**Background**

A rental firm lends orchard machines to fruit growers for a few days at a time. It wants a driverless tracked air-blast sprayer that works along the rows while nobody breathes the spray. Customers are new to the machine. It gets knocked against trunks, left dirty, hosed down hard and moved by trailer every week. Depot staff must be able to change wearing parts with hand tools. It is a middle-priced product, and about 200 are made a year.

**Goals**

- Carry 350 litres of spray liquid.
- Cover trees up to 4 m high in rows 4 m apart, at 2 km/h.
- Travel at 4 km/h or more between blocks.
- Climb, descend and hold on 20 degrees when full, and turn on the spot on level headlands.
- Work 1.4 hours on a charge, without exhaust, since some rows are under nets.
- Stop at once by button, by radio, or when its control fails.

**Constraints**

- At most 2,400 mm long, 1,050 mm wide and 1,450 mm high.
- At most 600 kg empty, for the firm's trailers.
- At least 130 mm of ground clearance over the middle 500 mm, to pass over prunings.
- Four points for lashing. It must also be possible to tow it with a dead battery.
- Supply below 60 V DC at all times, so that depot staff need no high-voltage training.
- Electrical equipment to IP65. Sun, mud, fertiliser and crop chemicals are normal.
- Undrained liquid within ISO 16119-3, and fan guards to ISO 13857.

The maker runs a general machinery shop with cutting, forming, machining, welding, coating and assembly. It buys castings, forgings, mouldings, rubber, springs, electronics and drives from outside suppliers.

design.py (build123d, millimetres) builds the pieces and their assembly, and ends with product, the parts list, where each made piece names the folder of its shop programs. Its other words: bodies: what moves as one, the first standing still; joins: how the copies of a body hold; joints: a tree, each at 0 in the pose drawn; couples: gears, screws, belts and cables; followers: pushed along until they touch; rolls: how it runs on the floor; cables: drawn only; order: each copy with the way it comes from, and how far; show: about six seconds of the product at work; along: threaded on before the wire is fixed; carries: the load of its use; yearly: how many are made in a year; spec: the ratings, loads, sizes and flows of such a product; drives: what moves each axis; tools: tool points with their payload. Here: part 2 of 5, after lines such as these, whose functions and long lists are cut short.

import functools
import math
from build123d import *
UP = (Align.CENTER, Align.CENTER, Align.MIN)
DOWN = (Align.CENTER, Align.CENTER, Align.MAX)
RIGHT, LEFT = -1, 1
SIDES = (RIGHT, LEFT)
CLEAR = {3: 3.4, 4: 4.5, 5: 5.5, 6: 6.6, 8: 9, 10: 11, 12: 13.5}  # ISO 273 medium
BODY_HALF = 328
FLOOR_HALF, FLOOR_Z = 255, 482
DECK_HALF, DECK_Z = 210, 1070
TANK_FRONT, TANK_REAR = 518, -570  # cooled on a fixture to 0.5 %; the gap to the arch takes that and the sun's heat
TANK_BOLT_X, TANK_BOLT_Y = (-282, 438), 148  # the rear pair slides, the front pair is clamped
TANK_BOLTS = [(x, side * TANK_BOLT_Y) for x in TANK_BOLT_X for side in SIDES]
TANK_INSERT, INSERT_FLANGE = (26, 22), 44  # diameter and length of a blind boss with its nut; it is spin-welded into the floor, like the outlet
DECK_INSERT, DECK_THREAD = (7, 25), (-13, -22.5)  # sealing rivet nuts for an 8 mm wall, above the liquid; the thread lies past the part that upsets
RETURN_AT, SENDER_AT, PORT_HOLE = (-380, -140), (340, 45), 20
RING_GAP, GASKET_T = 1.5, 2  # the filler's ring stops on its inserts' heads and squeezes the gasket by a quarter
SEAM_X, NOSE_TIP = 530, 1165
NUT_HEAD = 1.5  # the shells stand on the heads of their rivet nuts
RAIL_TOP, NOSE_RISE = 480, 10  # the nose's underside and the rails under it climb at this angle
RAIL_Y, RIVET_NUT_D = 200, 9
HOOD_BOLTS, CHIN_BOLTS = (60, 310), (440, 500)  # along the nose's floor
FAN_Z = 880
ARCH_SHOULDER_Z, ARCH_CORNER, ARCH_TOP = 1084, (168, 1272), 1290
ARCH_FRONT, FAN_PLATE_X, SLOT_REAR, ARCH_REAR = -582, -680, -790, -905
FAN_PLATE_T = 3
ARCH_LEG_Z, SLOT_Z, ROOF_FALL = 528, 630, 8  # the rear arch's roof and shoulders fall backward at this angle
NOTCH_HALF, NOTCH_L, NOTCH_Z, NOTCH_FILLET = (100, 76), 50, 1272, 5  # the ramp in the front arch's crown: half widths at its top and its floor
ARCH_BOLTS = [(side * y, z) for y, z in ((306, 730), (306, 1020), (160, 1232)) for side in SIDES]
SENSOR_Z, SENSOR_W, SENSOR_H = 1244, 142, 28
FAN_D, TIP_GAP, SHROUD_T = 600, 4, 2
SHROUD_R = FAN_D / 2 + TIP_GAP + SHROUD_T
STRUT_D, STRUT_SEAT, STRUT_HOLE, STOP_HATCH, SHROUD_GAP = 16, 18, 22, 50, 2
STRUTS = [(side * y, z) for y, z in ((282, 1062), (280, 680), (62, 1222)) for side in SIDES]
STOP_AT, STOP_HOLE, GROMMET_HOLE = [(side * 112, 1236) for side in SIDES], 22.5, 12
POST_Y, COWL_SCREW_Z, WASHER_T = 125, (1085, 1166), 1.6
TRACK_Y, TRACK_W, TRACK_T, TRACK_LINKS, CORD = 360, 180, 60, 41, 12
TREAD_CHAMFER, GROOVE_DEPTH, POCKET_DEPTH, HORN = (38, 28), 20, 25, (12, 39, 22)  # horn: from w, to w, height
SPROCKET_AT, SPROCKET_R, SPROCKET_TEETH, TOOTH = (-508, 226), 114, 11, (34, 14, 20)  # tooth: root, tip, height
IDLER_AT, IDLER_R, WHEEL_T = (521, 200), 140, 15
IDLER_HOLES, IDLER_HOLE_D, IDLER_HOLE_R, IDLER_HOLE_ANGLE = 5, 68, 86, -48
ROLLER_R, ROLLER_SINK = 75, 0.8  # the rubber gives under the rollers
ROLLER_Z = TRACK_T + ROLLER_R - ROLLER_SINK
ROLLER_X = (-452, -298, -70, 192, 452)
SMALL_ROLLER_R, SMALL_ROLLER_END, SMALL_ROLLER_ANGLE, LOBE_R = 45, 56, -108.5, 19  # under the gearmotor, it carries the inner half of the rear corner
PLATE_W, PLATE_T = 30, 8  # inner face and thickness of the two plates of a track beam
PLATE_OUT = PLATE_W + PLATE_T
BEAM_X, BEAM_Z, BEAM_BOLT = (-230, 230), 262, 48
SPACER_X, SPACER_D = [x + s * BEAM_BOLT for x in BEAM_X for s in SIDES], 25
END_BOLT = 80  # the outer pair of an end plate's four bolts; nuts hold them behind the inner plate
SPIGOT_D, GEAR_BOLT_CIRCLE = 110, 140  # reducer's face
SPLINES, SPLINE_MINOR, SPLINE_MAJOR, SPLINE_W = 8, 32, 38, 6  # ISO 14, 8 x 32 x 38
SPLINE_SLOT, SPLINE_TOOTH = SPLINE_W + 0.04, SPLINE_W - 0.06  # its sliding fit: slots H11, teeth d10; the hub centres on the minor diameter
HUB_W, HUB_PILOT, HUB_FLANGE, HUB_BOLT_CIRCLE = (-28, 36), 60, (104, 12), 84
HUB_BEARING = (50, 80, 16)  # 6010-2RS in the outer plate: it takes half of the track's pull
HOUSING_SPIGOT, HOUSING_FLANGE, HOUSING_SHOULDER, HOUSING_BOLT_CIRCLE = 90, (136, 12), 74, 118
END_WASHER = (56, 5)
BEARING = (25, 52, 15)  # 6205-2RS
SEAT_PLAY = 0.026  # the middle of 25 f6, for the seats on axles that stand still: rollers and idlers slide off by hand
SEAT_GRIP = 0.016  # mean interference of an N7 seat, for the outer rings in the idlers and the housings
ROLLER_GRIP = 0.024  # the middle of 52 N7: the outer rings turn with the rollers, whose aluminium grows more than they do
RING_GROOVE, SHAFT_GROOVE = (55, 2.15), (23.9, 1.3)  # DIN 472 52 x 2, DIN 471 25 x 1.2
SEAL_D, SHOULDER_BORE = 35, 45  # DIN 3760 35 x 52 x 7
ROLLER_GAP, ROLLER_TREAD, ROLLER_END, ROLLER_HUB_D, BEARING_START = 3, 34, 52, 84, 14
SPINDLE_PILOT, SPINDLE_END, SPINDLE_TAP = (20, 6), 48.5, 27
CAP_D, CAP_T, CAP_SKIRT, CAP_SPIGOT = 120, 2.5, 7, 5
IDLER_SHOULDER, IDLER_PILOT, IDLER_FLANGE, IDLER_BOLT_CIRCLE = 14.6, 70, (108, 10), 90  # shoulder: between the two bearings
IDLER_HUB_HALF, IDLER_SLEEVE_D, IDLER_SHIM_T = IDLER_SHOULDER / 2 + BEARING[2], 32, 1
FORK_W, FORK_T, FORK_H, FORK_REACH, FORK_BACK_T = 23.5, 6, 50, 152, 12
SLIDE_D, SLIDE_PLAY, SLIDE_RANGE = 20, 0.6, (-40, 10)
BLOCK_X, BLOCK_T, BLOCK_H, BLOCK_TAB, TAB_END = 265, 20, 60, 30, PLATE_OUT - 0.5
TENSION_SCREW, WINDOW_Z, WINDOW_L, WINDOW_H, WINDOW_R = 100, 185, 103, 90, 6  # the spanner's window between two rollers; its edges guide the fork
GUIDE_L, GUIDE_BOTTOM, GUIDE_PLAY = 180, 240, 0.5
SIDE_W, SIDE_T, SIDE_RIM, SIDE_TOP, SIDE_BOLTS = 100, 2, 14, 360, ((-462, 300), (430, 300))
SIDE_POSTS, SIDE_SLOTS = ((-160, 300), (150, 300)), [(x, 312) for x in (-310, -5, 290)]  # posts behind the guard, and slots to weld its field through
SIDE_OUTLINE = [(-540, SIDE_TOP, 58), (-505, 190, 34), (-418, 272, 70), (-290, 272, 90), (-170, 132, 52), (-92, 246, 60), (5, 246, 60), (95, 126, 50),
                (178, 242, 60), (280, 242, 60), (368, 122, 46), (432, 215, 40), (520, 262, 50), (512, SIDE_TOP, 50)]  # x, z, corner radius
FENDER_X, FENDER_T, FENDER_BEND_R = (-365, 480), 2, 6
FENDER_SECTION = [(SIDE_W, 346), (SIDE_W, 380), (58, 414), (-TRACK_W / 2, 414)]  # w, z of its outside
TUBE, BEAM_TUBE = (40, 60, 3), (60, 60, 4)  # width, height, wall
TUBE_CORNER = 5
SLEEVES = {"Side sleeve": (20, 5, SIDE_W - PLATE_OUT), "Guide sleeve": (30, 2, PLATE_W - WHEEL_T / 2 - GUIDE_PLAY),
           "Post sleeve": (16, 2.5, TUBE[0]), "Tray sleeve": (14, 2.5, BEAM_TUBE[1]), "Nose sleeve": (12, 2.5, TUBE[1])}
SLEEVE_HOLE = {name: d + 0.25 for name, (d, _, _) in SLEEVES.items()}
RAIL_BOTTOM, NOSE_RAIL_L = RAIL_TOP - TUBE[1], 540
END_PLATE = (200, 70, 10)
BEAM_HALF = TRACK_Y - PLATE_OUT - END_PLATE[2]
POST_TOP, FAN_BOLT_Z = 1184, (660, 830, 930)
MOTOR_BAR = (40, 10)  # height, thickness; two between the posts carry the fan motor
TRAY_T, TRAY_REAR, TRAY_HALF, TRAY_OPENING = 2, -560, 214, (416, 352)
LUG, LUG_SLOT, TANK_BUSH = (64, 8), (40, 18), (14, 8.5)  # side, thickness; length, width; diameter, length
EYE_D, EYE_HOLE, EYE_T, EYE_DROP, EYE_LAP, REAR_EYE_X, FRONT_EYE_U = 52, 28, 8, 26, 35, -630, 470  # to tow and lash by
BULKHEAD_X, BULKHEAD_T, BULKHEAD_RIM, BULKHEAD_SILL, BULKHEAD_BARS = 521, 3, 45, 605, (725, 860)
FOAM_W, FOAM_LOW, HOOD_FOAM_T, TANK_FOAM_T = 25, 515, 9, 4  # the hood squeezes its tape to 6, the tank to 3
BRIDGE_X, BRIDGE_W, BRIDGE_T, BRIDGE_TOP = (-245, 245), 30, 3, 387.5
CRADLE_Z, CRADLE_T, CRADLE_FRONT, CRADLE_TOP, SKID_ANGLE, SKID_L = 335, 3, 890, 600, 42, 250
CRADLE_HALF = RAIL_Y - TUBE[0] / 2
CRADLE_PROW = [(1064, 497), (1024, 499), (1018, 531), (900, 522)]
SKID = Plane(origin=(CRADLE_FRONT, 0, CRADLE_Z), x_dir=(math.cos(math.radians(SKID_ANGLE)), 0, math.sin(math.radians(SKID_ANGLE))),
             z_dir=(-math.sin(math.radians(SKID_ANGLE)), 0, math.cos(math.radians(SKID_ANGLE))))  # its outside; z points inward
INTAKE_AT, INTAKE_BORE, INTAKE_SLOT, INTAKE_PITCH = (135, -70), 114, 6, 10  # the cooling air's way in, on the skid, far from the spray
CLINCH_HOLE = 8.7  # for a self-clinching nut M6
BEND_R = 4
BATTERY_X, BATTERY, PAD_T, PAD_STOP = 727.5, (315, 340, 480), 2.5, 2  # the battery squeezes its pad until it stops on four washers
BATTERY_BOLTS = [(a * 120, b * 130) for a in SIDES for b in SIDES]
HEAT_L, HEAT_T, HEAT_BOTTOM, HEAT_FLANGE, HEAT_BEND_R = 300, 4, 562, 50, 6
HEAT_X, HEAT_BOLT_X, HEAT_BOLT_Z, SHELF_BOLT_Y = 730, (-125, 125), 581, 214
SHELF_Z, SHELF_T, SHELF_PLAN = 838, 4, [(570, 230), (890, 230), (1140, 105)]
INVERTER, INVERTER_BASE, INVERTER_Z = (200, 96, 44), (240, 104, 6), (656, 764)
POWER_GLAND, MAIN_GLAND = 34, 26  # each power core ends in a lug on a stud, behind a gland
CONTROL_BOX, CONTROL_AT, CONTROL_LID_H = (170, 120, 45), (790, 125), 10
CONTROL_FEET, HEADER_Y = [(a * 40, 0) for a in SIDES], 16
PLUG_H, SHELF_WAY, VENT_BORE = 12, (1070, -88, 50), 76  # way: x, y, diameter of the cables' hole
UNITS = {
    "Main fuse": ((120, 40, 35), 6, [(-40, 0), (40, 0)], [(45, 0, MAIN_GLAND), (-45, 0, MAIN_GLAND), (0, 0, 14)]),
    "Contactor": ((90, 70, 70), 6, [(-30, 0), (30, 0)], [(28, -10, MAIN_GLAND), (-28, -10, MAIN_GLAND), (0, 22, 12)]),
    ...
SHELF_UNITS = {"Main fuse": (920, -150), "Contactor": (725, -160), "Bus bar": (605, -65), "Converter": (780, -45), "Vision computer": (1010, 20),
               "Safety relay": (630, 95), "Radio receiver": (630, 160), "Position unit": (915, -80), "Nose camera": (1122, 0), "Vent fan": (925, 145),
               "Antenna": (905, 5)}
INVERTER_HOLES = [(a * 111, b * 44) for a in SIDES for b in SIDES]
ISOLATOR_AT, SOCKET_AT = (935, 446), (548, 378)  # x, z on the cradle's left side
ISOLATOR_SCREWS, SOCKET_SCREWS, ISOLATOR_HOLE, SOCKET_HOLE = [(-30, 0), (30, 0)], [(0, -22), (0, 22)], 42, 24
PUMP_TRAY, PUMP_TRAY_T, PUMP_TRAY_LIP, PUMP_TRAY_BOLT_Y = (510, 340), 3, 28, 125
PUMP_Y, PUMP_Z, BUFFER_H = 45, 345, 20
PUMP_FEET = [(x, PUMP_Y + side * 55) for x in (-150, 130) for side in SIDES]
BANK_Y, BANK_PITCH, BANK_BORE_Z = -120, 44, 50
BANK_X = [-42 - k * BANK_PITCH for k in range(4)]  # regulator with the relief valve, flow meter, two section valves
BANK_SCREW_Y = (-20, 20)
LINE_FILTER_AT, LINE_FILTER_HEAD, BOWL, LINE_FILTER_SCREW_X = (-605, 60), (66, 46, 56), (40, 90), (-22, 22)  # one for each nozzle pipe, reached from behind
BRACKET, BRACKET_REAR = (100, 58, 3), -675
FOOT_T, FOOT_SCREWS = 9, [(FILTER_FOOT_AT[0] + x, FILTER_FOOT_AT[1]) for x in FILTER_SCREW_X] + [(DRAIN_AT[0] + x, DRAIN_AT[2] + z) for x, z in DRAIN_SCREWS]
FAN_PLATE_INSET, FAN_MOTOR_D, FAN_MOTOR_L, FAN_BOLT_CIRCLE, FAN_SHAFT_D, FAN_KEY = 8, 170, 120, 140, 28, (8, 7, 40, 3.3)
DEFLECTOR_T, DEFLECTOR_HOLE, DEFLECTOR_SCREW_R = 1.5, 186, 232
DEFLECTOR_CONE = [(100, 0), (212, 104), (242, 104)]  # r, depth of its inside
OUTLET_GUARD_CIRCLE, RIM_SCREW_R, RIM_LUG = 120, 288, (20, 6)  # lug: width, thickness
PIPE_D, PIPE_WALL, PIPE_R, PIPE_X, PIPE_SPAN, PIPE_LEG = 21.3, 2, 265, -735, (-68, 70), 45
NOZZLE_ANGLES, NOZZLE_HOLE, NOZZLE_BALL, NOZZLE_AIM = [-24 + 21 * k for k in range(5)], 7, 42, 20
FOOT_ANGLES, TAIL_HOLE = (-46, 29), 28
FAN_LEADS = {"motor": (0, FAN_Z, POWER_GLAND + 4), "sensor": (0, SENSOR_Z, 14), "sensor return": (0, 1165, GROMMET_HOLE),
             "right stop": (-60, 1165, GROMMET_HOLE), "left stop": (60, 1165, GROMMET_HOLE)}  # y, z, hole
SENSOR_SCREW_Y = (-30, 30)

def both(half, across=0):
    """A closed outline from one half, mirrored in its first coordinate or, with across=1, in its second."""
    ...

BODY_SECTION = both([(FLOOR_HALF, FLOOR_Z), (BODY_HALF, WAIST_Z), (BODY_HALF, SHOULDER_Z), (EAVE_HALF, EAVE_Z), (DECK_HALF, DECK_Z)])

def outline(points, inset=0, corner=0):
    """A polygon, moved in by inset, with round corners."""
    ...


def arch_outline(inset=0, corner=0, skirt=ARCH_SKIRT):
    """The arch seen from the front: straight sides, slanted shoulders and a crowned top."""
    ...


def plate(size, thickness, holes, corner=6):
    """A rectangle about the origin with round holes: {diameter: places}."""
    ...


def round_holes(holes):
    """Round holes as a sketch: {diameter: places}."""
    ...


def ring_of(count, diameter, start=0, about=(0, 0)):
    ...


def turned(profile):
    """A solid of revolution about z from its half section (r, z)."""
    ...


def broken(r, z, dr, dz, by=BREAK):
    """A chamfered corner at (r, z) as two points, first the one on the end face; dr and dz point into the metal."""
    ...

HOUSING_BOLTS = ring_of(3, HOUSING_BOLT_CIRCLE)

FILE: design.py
def side_outline():
    with BuildSketch() as flat:
        add(outline([corner[:2] for corner in SIDE_OUTLINE]))
        for x, z, radius in SIDE_OUTLINE:
            fillet(flat.vertices().sort_by_distance((x, z, 0))[0], radius)
    return flat.sketch


def make_side_plate():
    """The scalloped guard outside the rollers."""
    with BuildPart() as part:
        with BuildSketch():
            add(side_outline())
            add(round_holes({CLEAR[8]: SIDE_BOLTS}), mode=Mode.SUBTRACT)
            with Locations(*SIDE_SLOTS):
                SlotOverall(200, 20, mode=Mode.SUBTRACT)
        extrude(amount=SIDE_T)
    return part.part


def make_side_field():
    """The guard's raised field, which stiffens it."""
    with BuildPart() as part:
        with BuildSketch():
            add(side_outline())
            offset(amount=-SIDE_RIM, mode=Mode.REPLACE)
            add(round_holes({CLEAR[8]: SIDE_BOLTS}), mode=Mode.SUBTRACT)
        extrude(amount=SIDE_T)
    return part.part


def make_fender():
    """Over the track's upper run; its leg is welded behind the guard's top edge. y is w."""
    with BuildPart() as part:
        extrude(Plane.YZ * bent_section(FENDER_SECTION, FENDER_T, FENDER_BEND_R), amount=(FENDER_X[1] - FENDER_X[0]) / 2, both=True)
    return part.part


def make_sleeve(name):
    d, wall, length = SLEEVES[name]
    with BuildPart() as part:
        Cylinder(d / 2, length, align=UP)
        Cylinder(d / 2 - wall, length, align=UP, mode=Mode.SUBTRACT)
    return part.part


def make_side_sleeve():
    return make_sleeve("Side sleeve")


def make_guide_sleeve():
    return make_sleeve("Guide sleeve")


def make_post_sleeve():
    return make_sleeve("Post sleeve")


def make_tray_sleeve():
    return make_sleeve("Tray sleeve")


def make_nose_sleeve():
    return make_sleeve("Nose sleeve")


def make_beam_spacer():
    r = SPACER_D / 2
    return turned([(6, -PLATE_W), *broken(r, -PLATE_W, -1, 1), *broken(r, PLATE_W, -1, -1)[::-1], (6, PLATE_W)])


def make_track_guide():
    """A wear strip under the upper run, between the horns; it hangs on two spacers, between two sleeves."""
    top, low, half = IDLER_AT[1] + IDLER_R - BEAM_Z, GUIDE_BOTTOM - BEAM_Z, GUIDE_L / 2
    with BuildPart() as part:
        with BuildSketch():
            add(outline(both([(half - 15, low), (half, top - 16), (half - 35, top)]), corner=10))
            add(round_holes({SPACER_D + 0.3: [(side * BEAM_BOLT, 0) for side in SIDES]}), mode=Mode.SUBTRACT)
        extrude(amount=WHEEL_T / 2, both=True)
    return part.part


BEARING_END = BEARING_START + 2 * BEARING[2]
SEAL_END = ROLLER_GAP + 7.5


def roller_bore(end):
    """Half section of the seats for circlip, bearings and seal, from the outer end inward."""
    bore, seal = (BEARING[1] - ROLLER_GRIP) / 2, BEARING[1] / 2
    return [*broken(bore, end, 1, -1), (bore, BEARING_END + RING_GROOVE[1]), (RING_GROOVE[0] / 2, BEARING_END + RING_GROOVE[1]), (RING_GROOVE[0] / 2, BEARING_END),
            (bore, BEARING_END), (bore, BEARING_START), (SHOULDER_BORE / 2, BEARING_START), (SHOULDER_BORE / 2, SEAL_END), (seal, SEAL_END), *broken(seal, ROLLER_GAP, 1, 1, 1)[::-1]]


def make_roller():
    hub = ROLLER_HUB_D / 2
    return turned([*broken(ROLLER_R, ROLLER_GAP, -1, 1, 2), *broken(ROLLER_R, ROLLER_TREAD, -1, -1, 3)[::-1], (hub + 8, ROLLER_TREAD), (hub, ROLLER_TREAD + 8),
                   *broken(hub, ROLLER_END, -1, -1)[::-1], *roller_bore(ROLLER_END)])


def make_small_roller():
    return turned([*broken(SMALL_ROLLER_R, ROLLER_GAP, -1, 1, 2), *broken(SMALL_ROLLER_R, SMALL_ROLLER_END, -1, -1, 3)[::-1], *roller_bore(SMALL_ROLLER_END)])


def make_spindle():
    """A roller's stub axle: pilot, seal land, bearing seat and circlip groove."""
    pilot, seat, land, deep = SPINDLE_PILOT[0] / 2 - 0.015, (BEARING[0] - SEAT_PLAY) / 2, SEAL_D / 2, SPINDLE_PILOT[1]
    return turned([(6, -deep), *broken(pilot, -deep, -1, 1), (pilot, 0), *broken(land, 0, -1, 1), *broken(land, BEARING_START, -1, -1, 1.5)[::-1], (seat, BEARING_START),
                   (seat, BEARING_END), (SHAFT_GROOVE[0] / 2, BEARING_END), (SHAFT_GROOVE[0] / 2, BEARING_END + SHAFT_GROOVE[1]), (seat, BEARING_END + SHAFT_GROOVE[1]),
                   *broken(seat, SPINDLE_END, -1, -1)[::-1], (0, SPINDLE_END), (0, SPINDLE_TAP + 1), (5.1, SPINDLE_TAP - 2), (5.1, SPINDLE_TAP - deep), (6, SPINDLE_TAP - deep)])


def make_hub_cap():
    """Moulded cover that is bedded in the roller's bore with sealant; z = 0 lies on the roller."""
    r, spigot, draft = CAP_D / 2, BEARING[1] / 2 - 0.1, 0.4
    with BuildPart() as cap:
        with BuildSketch(Plane.XZ) as half:
            add(outline([(0, 1.5), (16, 1.5), (19, 0), (spigot - 2, 0), (spigot - 1.8, -CAP_SPIGOT), (spigot - 0.6, -CAP_SPIGOT), (spigot, -2.8), (spigot, 0), (r - 9, 0),
                         (r - CAP_T - draft, -3.5), (r - CAP_T, -CAP_SKIRT), (r, -CAP_SKIRT), (r - draft, -2), (r - 8.3, CAP_T), (19.6,
                             CAP_T), (16.6, CAP_T + 1.5), (0, CAP_T + 1.5)]))
            fillet(half.vertices().filter_by(lambda v: v.X > spigot + 1 and v.Y > -4 or 1 < v.X < 20), 2)
            fillet(half.vertices().filter_by(lambda v: abs(v.X - spigot + 1) < 1.1 and abs(v.Y) < 0.01), 0.7)
        revolve(axis=Axis.Z)
    return cap.part


HUB_BOLTS = ring_of(6, HUB_BOLT_CIRCLE, 30)


def make_sprocket_ring():
    root, tip, height = TOOTH
    with BuildPart() as part:
        with BuildSketch() as flat:
            Circle(SPROCKET_R)
            with PolarLocations(SPROCKET_R, SPROCKET_TEETH):
                Polygon((-4, -root / 2), (height, -tip / 2), (height, tip / 2), (-4, root / 2), align=None)
            fillet(flat.vertices(), 4)
            add(round_holes({HUB_PILOT + 0.4: [(0, 0)], CLEAR[10]: HUB_BOLTS, 36: ring_of(6, 156)}), mode=Mode.SUBTRACT)
        extrude(amount=WHEEL_T / 2, both=True)
    return part.part


HUB_JOURNAL_W = HUB_W[1] - HUB_BEARING[2]


def spline_teeth(width, tip):
    with BuildSketch() as flat:
        with PolarLocations(tip, SPLINES):
            Rectangle(tip / 2, width, align=(Align.MAX, Align.CENTER))
    return flat.sketch


def make_sprocket_hub():
    (inner, outer), bore, pilot, flange, journal = HUB_W, SPLINE_MINOR / 2, HUB_PILOT / 2, HUB_FLANGE[0] / 2, HUB_BEARING[0] / 2
    face, back = -WHEEL_T / 2, -WHEEL_T / 2 - HUB_FLANGE[1]
    with BuildPart() as hub:
        add(turned([*broken(bore, inner, 1, 1)[::-1], *broken(pilot, inner, -1, 1), (pilot, back), *broken(flange, back, -1, 1),
                    *broken(flange, face, -1, -1)[::-1], (pilot, face), *broken(pilot, HUB_JOURNAL_W, -1, -1, 1)[::-1], (journal, HUB_JOURNAL_W),
                    *broken(journal, outer, -1, -1, 1)[::-1], *broken(bore, outer, 1, -1)]))
        extrude(Plane.XY.offset(inner) * spline_teeth(SPLINE_SLOT, SPLINE_MAJOR / 2), amount=outer - inner, mode=Mode.SUBTRACT)
        extrude(Plane.XY.offset(back) * round_holes({10: HUB_BOLTS}), amount=HUB_FLANGE[1], mode=Mode.SUBTRACT)
    return hub.part


def make_bearing_housing():
    """z is w. It floats in the outer plate until its screws are tightened, and so centres itself on the shaft."""
    bore, spigot, flange, back = (HUB_BEARING[1] - SEAT_GRIP) / 2, HOUSING_SPIGOT / 2, HOUSING_FLANGE[0] / 2, PLATE_W - HOUSING_FLANGE[1]
    with BuildPart() as housing:
        add(turned([(HOUSING_SHOULDER / 2, back), *broken(flange, back, -1, 1), *broken(flange, PLATE_W, -1, -1)[::-1], (spigot, PLATE_W),
                    *broken(spigot, PLATE_OUT, -1, -1, 1)[::-1], *broken(bore, PLATE_OUT, 1, -1), (bore, HUB_JOURNAL_W), (HOUSING_SHOULDER / 2, HUB_JOURNAL_W)]))
        extrude(Plane.XY.offset(back) * round_holes({8: HOUSING_BOLTS}), amount=HOUSING_FLANGE[1], mode=Mode.SUBTRACT)
    return housing.part


def make_end_washer():
    """Holds a hub on its shaft: sprockets and impeller."""
    with BuildPart() as part:
        Cylinder(END_WASHER[0] / 2, END_WASHER[1], align=UP)
        Cylinder(CLEAR[12] / 2, END_WASHER[1], align=UP, mode=Mode.SUBTRACT)
    return part.part


def make_idler_disc():
    with BuildPart() as part:
        with BuildSketch():
            Circle(IDLER_R)
            add(round_holes({IDLER_PILOT + 0.4: [(0, 0)], IDLER_HOLE_D: ring_of(IDLER_HOLES, 2 * IDLER_HOLE_R), CLEAR[8]: IDLER_BOLTS}), mode=Mode.SUBTRACT)
        extrude(amount=WHEEL_T / 2, both=True)
    return part.part


IDLER_BOLTS = ring_of(IDLER_HOLES, IDLER_BOLT_CIRCLE, 180 / IDLER_HOLES)


def make_idler_hub():
    half, bore, pilot, flange, seat = IDLER_HUB_HALF, (BEARING[1] - SEAT_GRIP) / 2, IDLER_PILOT / 2, IDLER_FLANGE[0] / 2, IDLER_SHOULDER / 2
    face, back = -WHEEL_T / 2, -WHEEL_T / 2 - IDLER_FLANGE[1]
    with BuildPart() as hub:
        add(turned([*broken(bore, -half, 1, 1)[::-1], (pilot, -half), (pilot, back), *broken(flange, back, -1, 1), *broken(flange, face, -1, -1)[::-1], (pilot, face),
                    *broken(pilot, half, -1, -1, 1)[::-1], *broken(bore, half, 1, -1), (bore, seat), (SHOULDER_BORE / 2, seat), (SHOULDER_BORE / 2, -seat), (bore, -seat)]))
        extrude(Plane.XY.offset(back) * round_holes({8: IDLER_BOLTS}), amount=IDLER_FLANGE[1], mode=Mode.SUBTRACT)
    return hub.part


def make_idler_axle():
    seat, end, step, tip = (BEARING[0] - SEAT_PLAY) / 2, SLIDE_D / 2, PLATE_W - 0.1, PLATE_OUT - 0.5
    half = [*broken(seat, step, -1, -1)[::-1], (end, step), *broken(end, tip, -1, -1)[::-1], (0, tip)]
    return turned([(r, -z) for r, z in half[::-1]] + half)


def make_idler_sleeve():
    """Between the two inner rings."""
    return bush(BEARING[0] + 0.2, IDLER_SLEEVE_D, IDLER_SHOULDER)


def make_idler_shim():
    """Between an inner ring and the fork."""
    return bush(BEARING[0] + 0.3, IDLER_SLEEVE_D, IDLER_SHIM_T)


def make_fork_leg():
    with BuildPart() as part:
        with BuildSketch():
            Circle(FORK_H / 2)
            Rectangle(FORK_REACH, FORK_H, align=(Align.MAX, Align.CENTER))
            Circle(BEARING[0] / 2 + 0.15, mode=Mode.SUBTRACT)
        extrude(amount=FORK_T)
    return part.part


def tabbed(height, tab, thickness, hole=0):
    """A cross piece between a beam's plates, with a tab for the slot in each."""
    with BuildPart() as part:
        with BuildSketch():
            Rectangle(2 * PLATE_W - SLIDE_PLAY, height)
            Rectangle(2 * TAB_END, tab)
            if hole:
                Circle(hole / 2, mode=Mode.SUBTRACT)
        extrude(amount=thickness)
    return part.part


def make_fork_back():
    """x points outward: the small tab runs in the inner plate's slot, the tall one in the outer plate's window."""
    with BuildPart() as part:
        add(tabbed(FORK_H + 12, SLIDE_D, FORK_BACK_T))
        with BuildSketch():
            with Locations((TAB_END, WINDOW_Z - IDLER_AT[1])):
                Rectangle(SLIDE_D, WINDOW_H - SLIDE_PLAY, align=(Align.MAX, Align.CENTER))
        extrude(amount=FORK_BACK_T)
    return part.part


def make_tension_block():
    return tabbed(BLOCK_H, BLOCK_TAB, BLOCK_T, hole=20)


# ======== Frame: each tube lies along x, with its width along y
def tube(section, start, end, mitres=(0, 0), upright=(), across=()):
    """upright and across: holes (x, diameter) along z and along y."""
    width, height, wall = section
    with BuildPart() as part:
        with BuildSketch(Plane.YZ.offset(start - 20)):
            RectangleRounded(width, height, TUBE_CORNER)
            RectangleRounded(width - 2 * wall, height - 2 * wall, TUBE_CORNER - wall, mode=Mode.SUBTRACT)
        extrude(amount=end - start + 40)
        for x, mitre, keep in zip((start, end), mitres, (Keep.TOP, Keep.BOTTOM)):
            split(bisect_by=Plane(origin=(x, 0, 0), z_dir=(1, 0, -math.tan(math.radians(mitre)))), keep=keep)
        for x, d in upright:
            with Locations((x, 0, 0)):
                Cylinder(d / 2, height, mode=Mode.SUBTRACT)
        for x, d in across:
            with Locations((x, 0, 0)):
                Cylinder(d / 2, width, rotation=(90, 0, 0), mode=Mode.SUBTRACT)
    return part.part


KNEE = TUBE[1] / 2 * math.tan(math.radians(NOSE_RISE / 2))  # the mitre's run from a rail's top to its middle
VENT_D = 5  # lets air out of a closed tube in the oven, and water afterwards
VENT_RISE, VENT_WAY = 8, 12  # in an upright tube it lies just over the foot's weld; the pump tray has a hole under each cross beam's
TUBES = {
    "Rail": dict(section=TUBE, start=FAN_PLATE_X, end=SEAM_X + KNEE, mitres=(0, -NOSE_RISE / 2), upright=[(0, VENT_D)]),
    "Nose rail": dict(section=TUBE, start=-KNEE, end=NOSE_RAIL_L, mitres=(NOSE_RISE / 2, 0), upright=[(u, SLEEVE_HOLE["Nose sleeve"]) for u in HOOD_BOLTS + CHIN_BOLTS]),
    "Cross tube": dict(section=TUBE, start=-CRADLE_HALF, end=CRADLE_HALF, upright=[(0, VENT_D)]),
    "Cross beam": dict(section=BEAM_TUBE, start=-BEAM_HALF, end=BEAM_HALF, upright=[(0, VENT_D)] + [(side * PUMP_TRAY_BOLT_Y, SLEEVE_HOLE["Tray sleeve"]) for side in SIDES]),
    "Leg": dict(section=TUBE, start=BEAM_Z + BEAM_TUBE[1] / 2, end=RAIL_BOTTOM, across=[(BEAM_Z + BEAM_TUBE[1] / 2 + VENT_RISE, VENT_D)]),
    "Post": dict(section=TUBE, start=RAIL_TOP, end=POST_TOP,
                 across=[(RAIL_TOP + VENT_RISE, VENT_D)] + [(z, SLEEVE_HOLE["Post sleeve"]) for z in FAN_BOLT_Z] + [(z, RIVET_NUT_D) for z in COWL_SCREW_Z]),
}


def make_rail():
    return tube(**TUBES["Rail"])


def make_nose_rail():
    return tube(**TUBES["Nose rail"])


def make_cross_tube():
    return tube(**TUBES["Cross tube"])


def make_cross_beam():
    return tube(**TUBES["Cross beam"])


def make_leg():
    return tube(**TUBES["Leg"])


def make_post():
    return tube(**TUBES["Post"])


def make_end_plate():
    return plate(END_PLATE[:2], END_PLATE[2], {CLEAR[12]: [(side * x, 0) for x in (BEAM_BOLT, END_BOLT) for side in SIDES]})


TANK_LUGS = [Pos(x, y) * Rot(0, 0, 0 if x == TANK_BOLT_X[0] else 90) for x, y in TANK_BOLTS]  # the rear slots run along, the front ones across


def make_tank_tray():
    with BuildPart() as part:
        with BuildSketch():
            add(outline(both([(TRAY_REAR, TRAY_HALF), (TANK_FRONT - 6, TRAY_HALF)], across=1), corner=10))
            RectangleRounded(*TRAY_OPENING, 15, mode=Mode.SUBTRACT)  # for the sump
            with Locations(*TANK_LUGS):
                SlotCenterToCenter(LUG_SLOT[0] - LUG_SLOT[1] + 4, INSERT_FLANGE + 6, mode=Mode.SUBTRACT)
            add(round_holes({90: [RETURN_AT, SENDER_AT], 56: [(x, y) for x in (-510, -430, -350) for y in (-120, -40, 40, 120) if x == -510 or y > -120]}), mode=Mode.SUBTRACT)  # 56: drains
        extrude(amount=TRAY_T)
    return part.part


def make_tank_lug():
    """In a corner of the frame, under the tray."""
    with BuildPart() as part:
        with BuildSketch():
            Rectangle(LUG[0], LUG[0])
            SlotOverall(*LUG_SLOT, mode=Mode.SUBTRACT)
        extrude(amount=LUG[1])
    return part.part


def make_tank_bush():
    """Half a millimetre longer than a lug is thick, so that the bolt is tight and the tank's rear still slides."""
    return bush(CLEAR[10], *TANK_BUSH)


def make_tow_eye():
    """Lapped on a rail's outside; y = 0 is the rail's underside."""
    with BuildPart() as part:
        with BuildSketch():
            with Locations((0, -EYE_DROP)):
                Rectangle(EYE_D, EYE_DROP + EYE_LAP, align=(Align.CENTER, Align.MIN))
                Circle(EYE_D / 2)
                Circle(EYE_HOLE / 2, mode=Mode.SUBTRACT)
        extrude(amount=EYE_T / 2, both=True)
    return part.part


MOTOR_BOLT_OUT = FAN_BOLT_CIRCLE / 2 * math.sin(math.radians(45))


def make_motor_bar():
    return plate((2 * POST_Y - TUBE[1], MOTOR_BAR[0]), MOTOR_BAR[1], {CLEAR[10]: [(side * MOTOR_BOLT_OUT, 0) for side in SIDES]}, corner=0)


def make_filter_bracket():
    """On the rear cross tube; a line filter hangs from it, and its outlet passes through."""
    x = LINE_FILTER_AT[0] - BRACKET_REAR - BRACKET[0] / 2
    return plate(BRACKET[:2], BRACKET[2], {22: [(x, 0)], CLEAR[6]: [(x + u, 0) for u in LINE_FILTER_SCREW_X]})


def bulkhead_outline(inset=0):
    return outline(both([(FLOOR_HALF - 2, RAIL_TOP - 1), *BODY_SECTION[1:5]]), 1 + inset, 10)


def above(z):
    with BuildSketch() as flat:
        with Locations((0, z)):
            Rectangle(2 * BODY_HALF, DECK_Z, align=(Align.CENTER, Align.MIN))
    return flat.sketch


def make_bulkhead():
    """The frame between tank and hood, which carries a sealing tape on each face; drawn in y, z."""
    with BuildPart() as part:
        with BuildSketch():
            add(bulkhead_outline())
            add(bulkhead_outline(BULKHEAD_RIM) & above(BULKHEAD_SILL), mode=Mode.SUBTRACT)
            with Locations(*[(0, z) for z in BULKHEAD_BARS]):
                Rectangle(2 * BODY_HALF - BULKHEAD_RIM, 25)  # the full tank's front wall leans on these
        extrude(amount=BULKHEAD_T)
    return part.part


def make_cable_bridge():
    """Between two legs; cables and hoses lie on it."""
    return plate((BRIDGE_W, 2 * CRADLE_HALF), BRIDGE_T, {6: [(0, y) for y in range(-150, 151, 50)]}, corner=0)  # holes for cable ties


def bent_section(points, thickness, radius):
    """The section of a bent sheet: points are the corners of its outside, which turn left at each bend."""
    with BuildSketch() as flat:
        with BuildLine():
            skin = FilletPolyline(*points, radius=radius + thickness)
            offset(skin, amount=thickness, side=Side.LEFT)
        make_face()
    return flat.sketch


def cradle_side_holes(side):
    holes = {CLEAR[8]: [(HEAT_X + x, HEAT_BOLT_Z) for x in HEAT_BOLT_X]}
    if side == RIGHT:
        holes[CLINCH_HOLE] = FOOT_SCREWS
    else:
        holes[CLEAR[5]] = [(at[0] + u, at[1] + v) for at, screws in ((ISOLATOR_AT, ISOLATOR_SCREWS), (SOCKET_AT, SOCKET_SCREWS)) for u, v in screws]
        holes |= {ISOLATOR_HOLE: [ISOLATOR_AT], SOCKET_HOLE: [SOCKET_AT]}
    return round_holes(holes)


def intake_holes():
    """The intake fan's grille and screws."""
    with BuildSketch() as flat:
        with Locations(INTAKE_AT):
            add(round_holes({CLEAR[4]: UNITS["Intake fan"][2]}))
            for y in range(-5 * INTAKE_PITCH, 6 * INTAKE_PITCH, INTAKE_PITCH):
                with Locations((0, y)):
                    SlotOverall(round(math.sqrt(INTAKE_BORE ** 2 - 4 * y * y)) - INTAKE_SLOT, INTAKE_SLOT)
    return flat.sketch


def make_battery_cradle():
    """The dark belly under the nose: floor, two sides and a skid."""
    rear, bend, skid = BULKHEAD_X + BULKHEAD_T, BEND_R + CRADLE_T, math.radians(SKID_ANGLE)
    with BuildPart() as part:
        extrude(Plane.YZ.offset(rear) * bent_section([(-CRADLE_HALF, CRADLE_TOP), (-CRADLE_HALF, CRADLE_Z), (CRADLE_HALF, CRADLE_Z), (CRADLE_HALF, CRADLE_TOP)],
            CRADLE_T, BEND_R), amount=600, dir=(1, 0, 0))
        with BuildSketch(Plane.XZ):
            add(outline([(rear, CRADLE_Z), (CRADLE_FRONT - 8, CRADLE_Z), (CRADLE_FRONT - 8, CRADLE_Z + bend + 3), *CRADLE_PROW, (CRADLE_FRONT, CRADLE_TOP), (rear, CRADLE_TOP)]))
        extrude(amount=CRADLE_HALF, both=True, mode=Mode.INTERSECT)
        tip = (CRADLE_FRONT + SKID_L * math.cos(skid), CRADLE_Z + SKID_L * math.sin(skid))
        extrude(Plane.XZ * bent_section([(CRADLE_FRONT - 20, CRADLE_Z), (CRADLE_FRONT, CRADLE_Z), tip], CRADLE_T, BEND_R), amount=CRADLE_HALF - bend - 3, both=True)
        extrude(SKID * intake_holes(), amount=CRADLE_T, mode=Mode.SUBTRACT)
        for side in SIDES:
            extrude(Plane.XZ * cradle_side_holes(side), amount=CRADLE_HALF, dir=(0, side, 0), mode=Mode.SUBTRACT)
        extrude(Plane.XY.offset(CRADLE_Z) * round_holes({CLEAR[10]: [(BATTERY_X + x, y) for x, y in BATTERY_BOLTS]}), amount=CRADLE_T, mode=Mode.SUBTRACT)
    return part.part


def make_battery_pad():
    return plate(BATTERY[:2], PAD_T, {22: BATTERY_BOLTS}, corner=10)


def make_heat_plate():
    """Carries two inverters and the shelf; y = 0 is its inner face."""
    with BuildPart() as part:
        extrude(Plane.YZ * bent_section([(HEAT_FLANGE, SHELF_Z), (0, SHELF_Z), (0, HEAT_BOTTOM)], HEAT_T, HEAT_BEND_R), amount=HEAT_L / 2, both=True)
        wall = {CLEAR[8]: [(x, HEAT_BOLT_Z) for x in HEAT_BOLT_X], CLINCH_HOLE: [(u, z + v) for z in INVERTER_Z for u, v in INVERTER_HOLES]}
        extrude(Plane.XZ * round_holes(wall), amount=HEAT_T, dir=(0, 1, 0), mode=Mode.SUBTRACT)
        extrude(Plane.XY.offset(SHELF_Z) * round_holes({CLEAR[6]: [(x, SHELF_BOLT_Y - CRADLE_HALF) for x in HEAT_BOLT_X]}), amount=-HEAT_T, mode=Mode.SUBTRACT)
    return part.part


SHELF_BOLTS = [(HEAT_X + x, side * SHELF_BOLT_Y) for x in HEAT_BOLT_X for side in SIDES]


def make_shelf():
    with BuildPart() as part:
        with BuildSketch():
            add(outline(both(SHELF_PLAN, across=1), corner=12))
            add(round_holes({SHELF_WAY[2]: [SHELF_WAY[:2]], VENT_BORE: [SHELF_UNITS["Vent fan"]], CLEAR[6]: SHELF_BOLTS,
                             CLEAR[5]: [(CONTROL_AT[0] + u, CONTROL_AT[1] + v) for u, v in CONTROL_FEET]}), mode=Mode.SUBTRACT)
            for name, (x, y) in SHELF_UNITS.items():
                add(round_holes({CLEAR[UNITS[name][1]]: [(x + u, y + v) for u, v in UNITS[name][2]]}), mode=Mode.SUBTRACT)
        extrude(amount=SHELF_T)
    return part.part


PUMP_TRAY_BOLTS = [(x, side * PUMP_TRAY_BOLT_Y) for x in BEAM_X for side in SIDES]


def make_pump_tray():
    """z = 0 is its top; the lips turn down."""
    length, half = PUMP_TRAY[0], PUMP_TRAY[1] / 2
    with BuildPart() as part:
        extrude(Plane.YZ * bent_section([(half, -PUMP_TRAY_LIP), (half, 0), (-half, 0), (-half, -PUMP_TRAY_LIP)], PUMP_TRAY_T, BEND_R), amount=length / 2, both=True)
        holes = {CLEAR[8]: PUMP_TRAY_BOLTS + PUMP_FEET, CLEAR[6]: [(x, BANK_Y + v) for x in BANK_X for v in BANK_SCREW_Y],
                 60: [(x, PUMP_Y) for x in (-90, -10, 70)], VENT_WAY: [(x, 0) for x in BEAM_X]}
        extrude(round_holes(holes), amount=-PUMP_TRAY_T, mode=Mode.SUBTRACT)
    return part.part


# ======== Fan housing: the plates are drawn in y, z
def on_pipe(angle, side, along=0):
    """A place on a nozzle pipe, `along` its tangent: z points outward, y forward."""
    a = math.radians(angle)
    out, tangent = Vector(0, side * math.cos(a), math.sin(a)), Vector(0, -side * math.sin(a), math.cos(a))
    return Plane(origin=Vector(PIPE_X, 0, FAN_Z) + out * PIPE_R + tangent * along, x_dir=tangent * side, z_dir=out)


def seen_from_front(plane):
    return plane.origin.Y, plane.origin.Z


TAIL_OUT = PIPE_LEG + 13  # the middle of the elbow on a pipe's lower end
FAN_BOLTS = [(side * POST_Y, z) for side in SIDES for z in FAN_BOLT_Z]
MOTOR_BOLTS = ring_of(4, FAN_BOLT_CIRCLE, 45, (0, FAN_Z))
DEFLECTOR_SCREWS = ring_of(4, 2 * DEFLECTOR_SCREW_R, 0, (0, FAN_Z))
SENSOR_SCREWS = [(y, SENSOR_Z) for y in SENSOR_SCREW_Y]

def make_fan_plate():
    """The front wall of the slot, which carries motor, pipes and front arch."""
    with BuildPart() as part:
        with BuildSketch():
            add(arch_outline(FAN_PLATE_INSET, 10))
            add(outline(both([(NOTCH_HALF[1], NOTCH_Z - FAN_PLATE_INSET / 2), (NOTCH_HALF[0] + FAN_PLATE_INSET / 2, ARCH_TOP)])), mode=Mode.SUBTRACT)
            add(round_holes({STRUT_D + 0.3: STRUTS, CLEAR[10]: FAN_BOLTS + MOTOR_BOLTS, CLEAR[6]: ARCH_BOLTS + DEFLECTOR_SCREWS, CLEAR[5]: SENSOR_SCREWS,
                             CLEAR[8]: [seen_from_front(on_pipe(a, side)) for a in FOOT_ANGLES for side in SIDES],
                             TAIL_HOLE: [seen_from_front(on_pipe(PIPE_SPAN[0], side, -TAIL_OUT)) for side in SIDES],
                             70: [(0, FAN_Z + 135), (0, FAN_Z - 135)]}), mode=Mode.SUBTRACT)  # cooling air for the motor
            for y, z, d in FAN_LEADS.values():
                add(round_holes({d: [(y, z)]}), mode=Mode.SUBTRACT)
        extrude(amount=FAN_PLATE_T)
    return part.part


def make_shroud_plate():
    """The slot's rear wall."""
    with BuildPart() as part:
        with BuildSketch():
            add(arch_outline(FAN_PLATE_INSET, 10, skirt=[(BODY_HALF, SLOT_Z)]))
            add(round_holes({2 * SHROUD_R + 0.4: [(0, FAN_Z)], STRUT_D + 0.3: STRUTS, GROMMET_HOLE: STOP_AT, 14: ARCH_BOLTS + SENSOR_SCREWS}), mode=Mode.SUBTRACT)  # 14: for the driver
        extrude(amount=FAN_PLATE_T)
    return part.part


SHROUD_L = SLOT_REAR + FAN_PLATE_T - ARCH_REAR - 1
STRUT_L = FAN_PLATE_X - ARCH_REAR
STRUT_TAP = 20


def make_shroud():
    with BuildPart() as part:
        Cylinder(SHROUD_R, SHROUD_L, align=UP)
        Cylinder(SHROUD_R - SHROUD_T, SHROUD_L, align=UP, mode=Mode.SUBTRACT)
    return part.part


def make_strut():
    """z = 0 is the tapped end."""
    return turned([(4, 0), (STRUT_D / 2, 0), (STRUT_D / 2, STRUT_L), (0, STRUT_L), (0, STRUT_TAP + 7), (3.4, STRUT_TAP + 5), (3.4, STRUT_TAP), (4, STRUT_TAP)])


def deflector_line():
    """The inside of the spun cone, from its middle outward."""
    with BuildLine() as line:
        FilletPolyline((DEFLECTOR_HOLE / 2, 0), *DEFLECTOR_CONE, radius=12)
    return line.line


def make_deflector():
    """Turns the air outward into the slot."""
    with BuildPart() as part:
        with BuildSketch(Plane.XZ):
            with BuildLine():
                offset(Wire(deflector_line().edges()), amount=DEFLECTOR_T, side=Side.RIGHT)
            make_face()
        revolve(axis=Axis.Z)
        extrude(round_holes({CLEAR[6]: ring_of(4, 2 * DEFLECTOR_SCREW_R)}), amount=200, mode=Mode.SUBTRACT)
    return part.part


def make_rim_lug():
    """Welded in the shroud, for the outlet guard's rim; the origin is its tapped hole, and x points outward."""
    with BuildPart() as part:
        with BuildSketch():
            SlotCenterPoint((RIM_LUG[0], 0), (0, 0), RIM_LUG[0])
            with Locations((-RIM_SCREW_R, 0)):
                Circle(SHROUD_R - SHROUD_T, mode=Mode.INTERSECT)
            Circle(6 / 2, mode=Mode.SUBTRACT)
        extrude(amount=RIM_LUG[1])
    return part.part


def make_nozzle_pipe():
    """Tube 21.3 x 2 about the origin; x is the vehicle's left, y is up."""
    low, high = PIPE_SPAN
    with BuildPart() as pipe:
        with BuildLine() as path:
            arc = CenterArc((0, 0), PIPE_R, low, high - low)
            Line(arc @ 0 - (arc % 0) * PIPE_LEG, arc @ 0)
            Line(arc @ 1, arc @ 1 + (arc % 1) * PIPE_LEG)
        with BuildSketch(Plane(origin=arc @ 0 - (arc % 0) * PIPE_LEG, z_dir=arc % 0)):
            Circle(PIPE_D / 2)
            Circle(PIPE_D / 2 - PIPE_WALL, mode=Mode.SUBTRACT)
        sweep(path=path.wire())
        for angle in NOZZLE_ANGLES:
            with Locations(Rot(0, 0, angle) * Pos(PIPE_R, 0) * Rot(0, 90, 0)):
                Cylinder(NOZZLE_HOLE / 2, PIPE_D, align=UP, mode=Mode.SUBTRACT)
    return pipe.part


def make_pipe_plug():
    bore, r = PIPE_D / 2 - PIPE_WALL - 0.25, PIPE_D / 2
    return turned([(0, -4), *broken(bore, -4, -1, 1), (bore, 0), (r, 0), *broken(r, 3, -1, -1)[::-1], (0, 3)])


# ======== Bought parts, to their catalogue sizes
HEXAGON = {6: (10, 4), 8: (13, 5.3), 10: (16, 6.4), 12: (18, 7.5), 20: (30, 12.5)}  # ISO 4017: across flats, head height
BUTTON = {4: (7.6, 2.2, 2.5), 5: (9.5, 2.75, 3), 6: (10.5, 3.3, 4), 8: (14, 4.4, 5), 10: (17.5, 5.5, 6)}  # ISO 7380: head, height, key
SOCKET = {3: (5.5, 3, 2.5), 4: (7, 4, 3), 6: (10, 6, 5)}  # ISO 4762
PAN = {2.9: (5.5, 2.4)}
WASHER = {8: (8.4, 16, 1.6), 10: (10.5, 20, 2)}
TANK_WASHER = (10.5, 28, 4)  # DIN 6340: thick enough to bridge a slot
BOSS_FLOOR, END_CAP_T = -16, 7
LOCK_NUT = {6: (5.2, 7), 8: (6.8, 9.2), 10: (8.4, 11.4), 12: (10.8, 14.4)}  # ISO 7040: hexagon's height, whole height


def rod(d, start, end):
    """A round bar between two points."""
    way = Vector(end) - Vector(start)
    return Solid.make_cylinder(d / 2, way.length, Plane(origin=start, z_dir=way))


def hexagon(flats, low, high):
    with BuildPart() as part:
        with BuildSketch(Plane.XY.offset(low)):
            RegularPolygon(flats / 2, 6, major_radius=False)
        extrude(amount=high - low)
    return part.part


def make_hex_bolt(d, length):
    with BuildPart() as part:
        add(hexagon(HEXAGON[d][0], 0, HEXAGON[d][1]))
        Cylinder(d / 2, length, align=DOWN)
    return part.part


def make_flange_bolt():
    with BuildPart() as part:
        add(hexagon(16, 0, 11.5))
        add(turned([(0, -25), (6, -25), (6, 0), (13.3, 0), (13.3, 1.8), (7.5, 4), (0, 4)]))
    return part.part


def make_button_screw(d, length):
    head, height, key = BUTTON[d]
    with BuildPart() as part:
        add(turned([(0, -length), (d / 2, -length), (d / 2, 0), (head / 2, 0), (head / 2, 0.15 * height), (0.41 * head, 0.55 * height), (0.62 * key, height), (0, height)]))
        add(hexagon(key, 0.4 * height, height), mode=Mode.SUBTRACT)
    return part.part


def make_socket_screw(d, length):
    head, height, key = SOCKET[d]
    with BuildPart() as part:
        Cylinder(head / 2, height, align=UP)
        Cylinder(d / 2, length, align=DOWN)
        add(hexagon(key, 0.45 * height, height), mode=Mode.SUBTRACT)
    return part.part


def make_tapping_screw(d, length):
    head, height = PAN[d]
    return turned([(0, -length), (0.1 * d, -length), (d / 2, 0.8 * d - length), (d / 2, 0), (head / 2, 0), (head / 2, 0.55 * height), (head / 3, height), (0, height)])


def make_lock_nut(d):
    with BuildPart() as part:
        add(hexagon(HEXAGON[d][0], 0, LOCK_NUT[d][0]))
        Cylinder(0.45 * HEXAGON[d][0], LOCK_NUT[d][1], align=UP)
        Cylinder(d / 2, LOCK_NUT[d][1], align=UP, mode=Mode.SUBTRACT)
    return part.part


def make_tension_nut():
    with BuildPart() as part:
        add(hexagon(30, 0, 18))
        Cylinder(10, 18, align=UP, mode=Mode.SUBTRACT)
    return part.part


def make_rivet_nut():
    return turned([(3.25, NUT_HEAD), (6.5, NUT_HEAD), (6.5, 0), (RIVET_NUT_D / 2, 0), (RIVET_NUT_D / 2, -13), (3, -13), (3, -6), (3.25, -6)])


def make_wide_washer():
    """ISO 7093 M6."""
    return turned([(3.2, 0), (9, 0), (9, WASHER_T), (3.2, WASHER_T)])


def make_washer(d):
    """ISO 7089."""
    return bush(*WASHER[d])


def grommet(bore, hole, sheet):
    bore, neck, lip = bore / 2, hole / 2, hole / 2 + 2
    return turned([(bore, -2.5), (neck - 0.5, -2.5), (neck + 0.7, 0), (neck, 0), (neck, sheet), (lip, sheet), (lip, sheet + 1.5), (bore, sheet + 1.5)])


def make_grommet():
    return grommet(6.4, GROMMET_HOLE, FAN_PLATE_T)


def make_shelf_grommet():
    return grommet(42, SHELF_WAY[2], SHELF_T)


def foam_tape(thickness):
    """Laid round the bulkhead's rim; as thick as it is before it is squeezed."""
    with BuildPart() as part:
        with BuildSketch():
            add(bulkhead_outline())
            add(bulkhead_outline(FOAM_W), mode=Mode.SUBTRACT)
            add(above(FOAM_LOW), mode=Mode.INTERSECT)
        extrude(amount=thickness)
    return part.part


def make_hood_tape():
    return foam_tape(HOOD_FOAM_T)


def make_tank_tape():
    return foam_tape(TANK_FOAM_T)


def blind_nut(d, length, screw, floor, head_d=0, head=0):
    """z = 0 lies on the tank's outside."""
    top = [(screw / 2, head), (head_d / 2, head), (head_d / 2, 0)] if head else [(screw / 2, 0)]
    return turned([*top, (d / 2, 0), (d / 2, -length), (0, -length), (0, floor), (screw / 2, floor)])


def make_deck_insert():
    return blind_nut(*DECK_INSERT, 5, DECK_THREAD[1])


def make_ring_insert():
    return blind_nut(*DECK_INSERT, 5, DECK_THREAD[1], 10, RING_GAP)


def make_tank_insert():
    """A polyethylene boss, moulded round a blind nut whose face is flush with the flange; drawn as one piece"""
    return blind_nut(TANK_INSERT[0] - 0.2, TANK_INSERT[1], 10, BOSS_FLOOR, INSERT_FLANGE, TRAY_T)


def make_tank_washer():
    return bush(*TANK_WASHER)


def make_clinch_nut():
    return turned([(3, -0.9), (CLINCH_HOLE / 2, -0.9), (CLINCH_HOLE / 2, 0), (5.5, 0), (5.5, 4), (3, 4)])


def bush(bore, outside, length):
    return turned([(bore / 2, 0), (outside / 2, 0), (outside / 2, length), (bore / 2, length)])


def make_bearing_inner():
    return bush(BEARING[0], 33.6, BEARING[2])


def make_bearing_outer():
    return bush(34.2, BEARING[1], BEARING[2])


def make_hub_bearing_inner():
    return bush(HUB_BEARING[0], 60, HUB_BEARING[2])


def make_hub_bearing_outer():
    return bush(60.6, *HUB_BEARING[1:])


def make_end_cap():
    r = BEARING[1] / 2
    return turned([(0, END_CAP_T), (r, END_CAP_T), (r, 0.7), (r - 0.6, 0), (r - 2.4, 0), (r - 2.4, END_CAP_T - 2), (0, END_CAP_T - 2)])


def make_seal():
    r, out = SEAL_D / 2, BEARING[1] / 2
    return turned([(r, 0.3), (r + 1.5, 0), (out - 0.6, 0), (out, 0.7), (out, 7), (out - 2.4, 7), (out - 2.4, 2), (r + 2.4, 2), (r + 2.4, 6.6),
        (r + 1.6, 6.6), (r, 5), (r + 1.4, 2), (r, 0.7)])


def circlip(inside, outside, thickness, gap):
    with BuildPart() as part:
        add(bush(inside, outside, thickness))
        Box(gap, outside, 2 * thickness, align=(Align.CENTER, Align.MAX, Align.CENTER), mode=Mode.SUBTRACT)
    return part.part


def make_bore_circlip():
    return circlip(RING_GROOVE[0] - 9.4, RING_GROOVE[0], 2, 7.6)


def make_shaft_circlip():
    return circlip(SHAFT_GROOVE[0], SHAFT_GROOVE[0] + 6, 1.2, 4.2)


def make_key(key):
    """DIN 6885 A; it lies along z and stands out toward +x, from x = 0."""
    width, height, length, _ = key
    with BuildPart() as part:
        with BuildSketch(Plane.YZ):
            SlotOverall(length, width, rotation=90)
        extrude(amount=height)
    return part.part


def key_seat(key, shaft, z):
    return Pos(shaft / 2 + 3 - key[1], 0, z)


# ---- Rubber track 180 x 72 x 41, wrapped round the rear roller, the idler and the sprocket
WRAP = [((ROLLER_X[0], ROLLER_Z), ROLLER_R - ROLLER_SINK), (IDLER_AT, IDLER_R), (SPROCKET_AT, SPROCKET_R)]
LEAVES = [math.atan2(b[1] - a[1], b[0] - a[0]) - math.acos((ra - rb) / math.dist(a, b)) for (a, ra), (b, rb) in zip(WRAP, WRAP[1:] + WRAP[:1])]  # each run's outward normal
on_wheel = lambda k, angle, out=0: (WRAP[k][0][0] + (WRAP[k][1] + out) * math.cos(angle), WRAP[k][0][1] + (WRAP[k][1] + out) * math.sin(angle))
wrapped = lambda k: (LEAVES[k] - LEAVES[k - 1]) % math.tau
run_length = lambda k: math.dist(on_wheel(k, LEAVES[k]), on_wheel((k + 1) % 3, LEAVES[k]))
TRACK_PITCH = sum(wrapped(k) * (WRAP[k][1] + CORD) + run_length(k) for k in range(3)) / TRACK_LINKS


def on_track(s):
    """The place on the track's inside, s along its cords from the sprocket's top (y points outward), and its curvature."""
    for k in (2, 0, 1):
        radius = WRAP[k][1] + CORD
        if s < wrapped(k) * radius:
            angle = LEAVES[k - 1] + s / radius
            return Location(on_wheel(k, angle), math.degrees(angle) - 90), 1 / radius
        s -= wrapped(k) * radius
        if s < run_length(k):
            return Location(on_wheel(k, LEAVES[k]), math.degrees(LEAVES[k]) - 90) * Pos(-s, 0), 0
        s -= run_length(k)


def track_loop(out):
    with BuildSketch() as flat:
        with BuildLine():
            for k in range(3):
                ThreePointArc(*(on_wheel(k, LEAVES[k - 1] + part * wrapped(k), out) for part in (0, 0.5, 1)))
                Line(on_wheel(k, LEAVES[k], out), on_wheel((k + 1) % 3, LEAVES[k], out))
        make_face()
    return flat.sketch


@functools.cache
def tread_groove(bend):
    """One cross groove; it opens where the track bends."""
    half, flat, deep = 4 + 16 * TRACK_PITCH * bend, TRACK_W / 2 - TREAD_CHAMFER[0], TRACK_T - GROOVE_DEPTH
    with BuildPart() as groove:
        extrude(outline(both([(2.5, 22), (half, TRACK_T + 3)])), amount=TRACK_W, both=True)
        floor = [(-TRACK_W / 2 - 1, 24), (-flat, deep), (flat, deep), (TRACK_W / 2 + 1, 24), (TRACK_W / 2 + 1, TRACK_T + 5), (-TRACK_W / 2 - 1, TRACK_T + 5)]
        extrude(Plane.ZY * outline(floor), amount=40, both=True, mode=Mode.INTERSECT)
    return groove.part


def make_track():
    """Drawn in x, z, and as wide as it is along its own z."""
    with BuildPart() as pocket:
        extrude(outline(both([(25, -8), (13, POCKET_DEPTH)])), amount=HORN[0] - 1, both=True)
    with BuildPart() as horns:
        for side in SIDES:
            extrude(Plane.XY.offset(side * HORN[0]) * outline(both([(14, 3), (7, -HORN[2])])), amount=HORN[1] - HORN[0], dir=(0, 0, side))
    links = [on_track(k * TRACK_PITCH) for k in range(TRACK_LINKS)]
    with BuildPart() as track:
        extrude(track_loop(TRACK_T), amount=TRACK_W / 2, both=True)
        for end in (0, -1):
            flank = track.faces().filter_by(Plane.XY).sort_by(Axis.Z)[end]
            chamfer(flank.edges(), *TREAD_CHAMFER[::-1], reference=flank)
        extrude(track_loop(0), amount=TRACK_W, both=True, mode=Mode.SUBTRACT)
        with BuildSketch() as middle:
            add(track_loop(TRACK_T + 1))
            add(track_loop(TRACK_T - 8), mode=Mode.SUBTRACT)
        extrude(amount=4, both=True, mode=Mode.SUBTRACT)
        add([at * tread_groove(bend) for at, bend in links], mode=Mode.SUBTRACT)
        add([at * pocket.part for at, bend in links], mode=Mode.SUBTRACT)
        add([on_track((k + 0.5) * TRACK_PITCH)[0] * horn for k in range(TRACK_LINKS) for horn in horns.solids()])
    return track.part


# ---- Braked track gearmotor: z = 0 is the reducer's face, the shaft points to +z, x is up
GEAR_HUB_Z, GEAR_END = PLATE_OUT + HUB_W[0], PLATE_OUT + HUB_W[1] - 0.5
MOTOR_FACE, BRAKE_FACE, ENCODER_FACE, GEAR_TAIL = -95, -210, -259, -280  # 84 lie between the two tails: room to draw a cap or a whole gearmotor
GEAR_R, TERMINAL_BOX_TOP, GEAR_SOCKETS = 70, 89, ((-130, POWER_GLAND), (-180, 14))  # z and diameter: motor, then brake and encoder
LEVER_Z, LEVER_YOKE, LEVER_REACH, LEVER_SWING = -235, (72.3, 5, 14), 190, 10  # yoke: inside radius, thickness, width


def make_reducer_case():
    with BuildPart() as part:
        add(turned([(22.6, 6), (SPIGOT_D / 2 - 0.52, 6), (SPIGOT_D / 2 - 0.02, 5.5), (SPIGOT_D / 2 - 0.02, 0), (80, 0), (80, -22), (68, -26), (68, MOTOR_FACE),
                    (15, MOTOR_FACE), (15, MOTOR_FACE + 7), (58, MOTOR_FACE + 7), (58, -40), (40, -40), (40, -4), (22.6, -4)]))
        extrude(round_holes({10: ring_of(6, GEAR_BOLT_CIRCLE)}), amount=-20, mode=Mode.SUBTRACT)
    return part.part


def make_reducer_output():
    """Splined shaft, taper roller bearings and planet carrier."""
    root = SPLINE_MINOR / 2 - 0.02
    with BuildPart() as part:
        add(turned([(6, GEAR_END), *broken(root, GEAR_END, -1, -1, 1), (root, GEAR_HUB_Z), (22.5, GEAR_HUB_Z), (22.5, -4.1), (39.9, -4.1), (39.9, -40.1),
                    (55, -40.1), (55, MOTOR_FACE + 10), (12.5, MOTOR_FACE + 10), (12.5, -52), (0, -52), (0, GEAR_END - 28), (6, GEAR_END - 28)]))
        extrude(Plane.XY.offset(GEAR_HUB_Z) * spline_teeth(SPLINE_TOOTH, SPLINE_MAJOR / 2 - 0.3), amount=GEAR_END - GEAR_HUB_Z - 2)
    return part.part


def make_reducer_sun():
    return turned([(0, -53), (12, -53), (12, MOTOR_FACE - 1), (0, MOTOR_FACE - 1)])


def make_motor_housing():
    with BuildPart() as part:
        add(turned([(15, MOTOR_FACE), (GEAR_R, MOTOR_FACE), (GEAR_R, BRAKE_FACE), (10.1, BRAKE_FACE), (10.1, BRAKE_FACE + 10), (64, BRAKE_FACE + 10),
                    (64, MOTOR_FACE - 8), (15, MOTOR_FACE - 8)]))
        with Locations((TERMINAL_BOX_TOP, 0, (MOTOR_FACE + BRAKE_FACE) / 2)):
            Box(22, 50, 96, align=(Align.MAX, Align.CENTER, Align.CENTER))
        add([rod(d, (85, 0, z), (TERMINAL_BOX_TOP + PLUG_H, 0, z)) for z, d in GEAR_SOCKETS])
    return part.part


def make_motor_stator():
    return Pos(0, 0, BRAKE_FACE + 14) * bush(77, 128, 89) + Pos(0, 0, BRAKE_FACE + 10) * bush(120, 128, 5)


def make_motor_rotor():
    return turned([(0, MOTOR_FACE - 1), (12, MOTOR_FACE - 1), (12, MOTOR_FACE - 16), (38, MOTOR_FACE - 16), (38, BRAKE_FACE + 18), (15, BRAKE_FACE + 18),
                   (15, BRAKE_FACE + 10.1), (10, BRAKE_FACE + 10.1), (10, ENCODER_FACE - 4), (0, ENCODER_FACE - 4)])


def make_brake_coil():
    """Enclosed, with two pins and two rests for its release lever, which fits either way round."""
    inside, thick, wide = LEVER_YOKE
    with BuildPart() as part:
        add(turned([(17.5, BRAKE_FACE), (GEAR_R, BRAKE_FACE), (GEAR_R, ENCODER_FACE), (17.5, ENCODER_FACE), (17.5, BRAKE_FACE - 18.1), (52, BRAKE_FACE - 18.1),
                    (52, BRAKE_FACE - 8.9), (17.5, BRAKE_FACE - 8.9)]))
        for side in SIDES:
            add([rod(10, (side * (GEAR_R - 2), 0, LEVER_Z), (side * inside, 0, LEVER_Z)), rod(8, (side * GEAR_R, 0, LEVER_Z), (side * (inside + thick), 0, LEVER_Z))])
            with Locations((0, side * (GEAR_R + 2), LEVER_Z + wide / 2)):
                Box(16, 10, 8, align=UP)
    return part.part


def make_brake_lever():
    """A yoke with a handle; z is its pivot. Swung toward the tail it lifts the brake off, and latches there for towing."""
    inside, thick, wide = LEVER_YOKE
    with BuildPart() as part:
        with BuildSketch(Plane.XZ):
            Circle(inside + thick)
            Circle(inside, mode=Mode.SUBTRACT)
            with Locations((-wide / 2, 0)):
                Rectangle(200, 200, align=(Align.MIN, Align.CENTER), mode=Mode.INTERSECT)
        extrude(amount=wide / 2, both=True)
        add([rod(10, (inside + 1, 0, 0), (LEVER_REACH, 0, 0)), rod(18, (LEVER_REACH - 50, 0, 0), (LEVER_REACH, 0, 0))])
        Cylinder(10.2 / 2, 2 * inside + 0.1, mode=Mode.SUBTRACT)
        Cylinder(8.1 / 2, 200, mode=Mode.SUBTRACT)
    return part.part


def make_brake_disc():
    return turned([(r, BRAKE_FACE - depth) for r, depth in ((10, 6), (17, 6), (17, 9), (50, 9), (50, 18), (17, 18), (17, 26), (10, 26))])


def make_encoder():
    return turned([(r, ENCODER_FACE - depth) for r, depth in ((11, 0), (24, 0), (24, 14), (0, 14), (0, 6), (11, 6))])


def make_tail_cap():
    return turned([(GEAR_R - 4, ENCODER_FACE), (GEAR_R, ENCODER_FACE), (GEAR_R, GEAR_TAIL + 7), (GEAR_R - 6, GEAR_TAIL), (0, GEAR_TAIL), (0, GEAR_TAIL + 3),
                   (GEAR_R - 8, GEAR_TAIL + 3), (GEAR_R - 4, GEAR_TAIL + 8)])
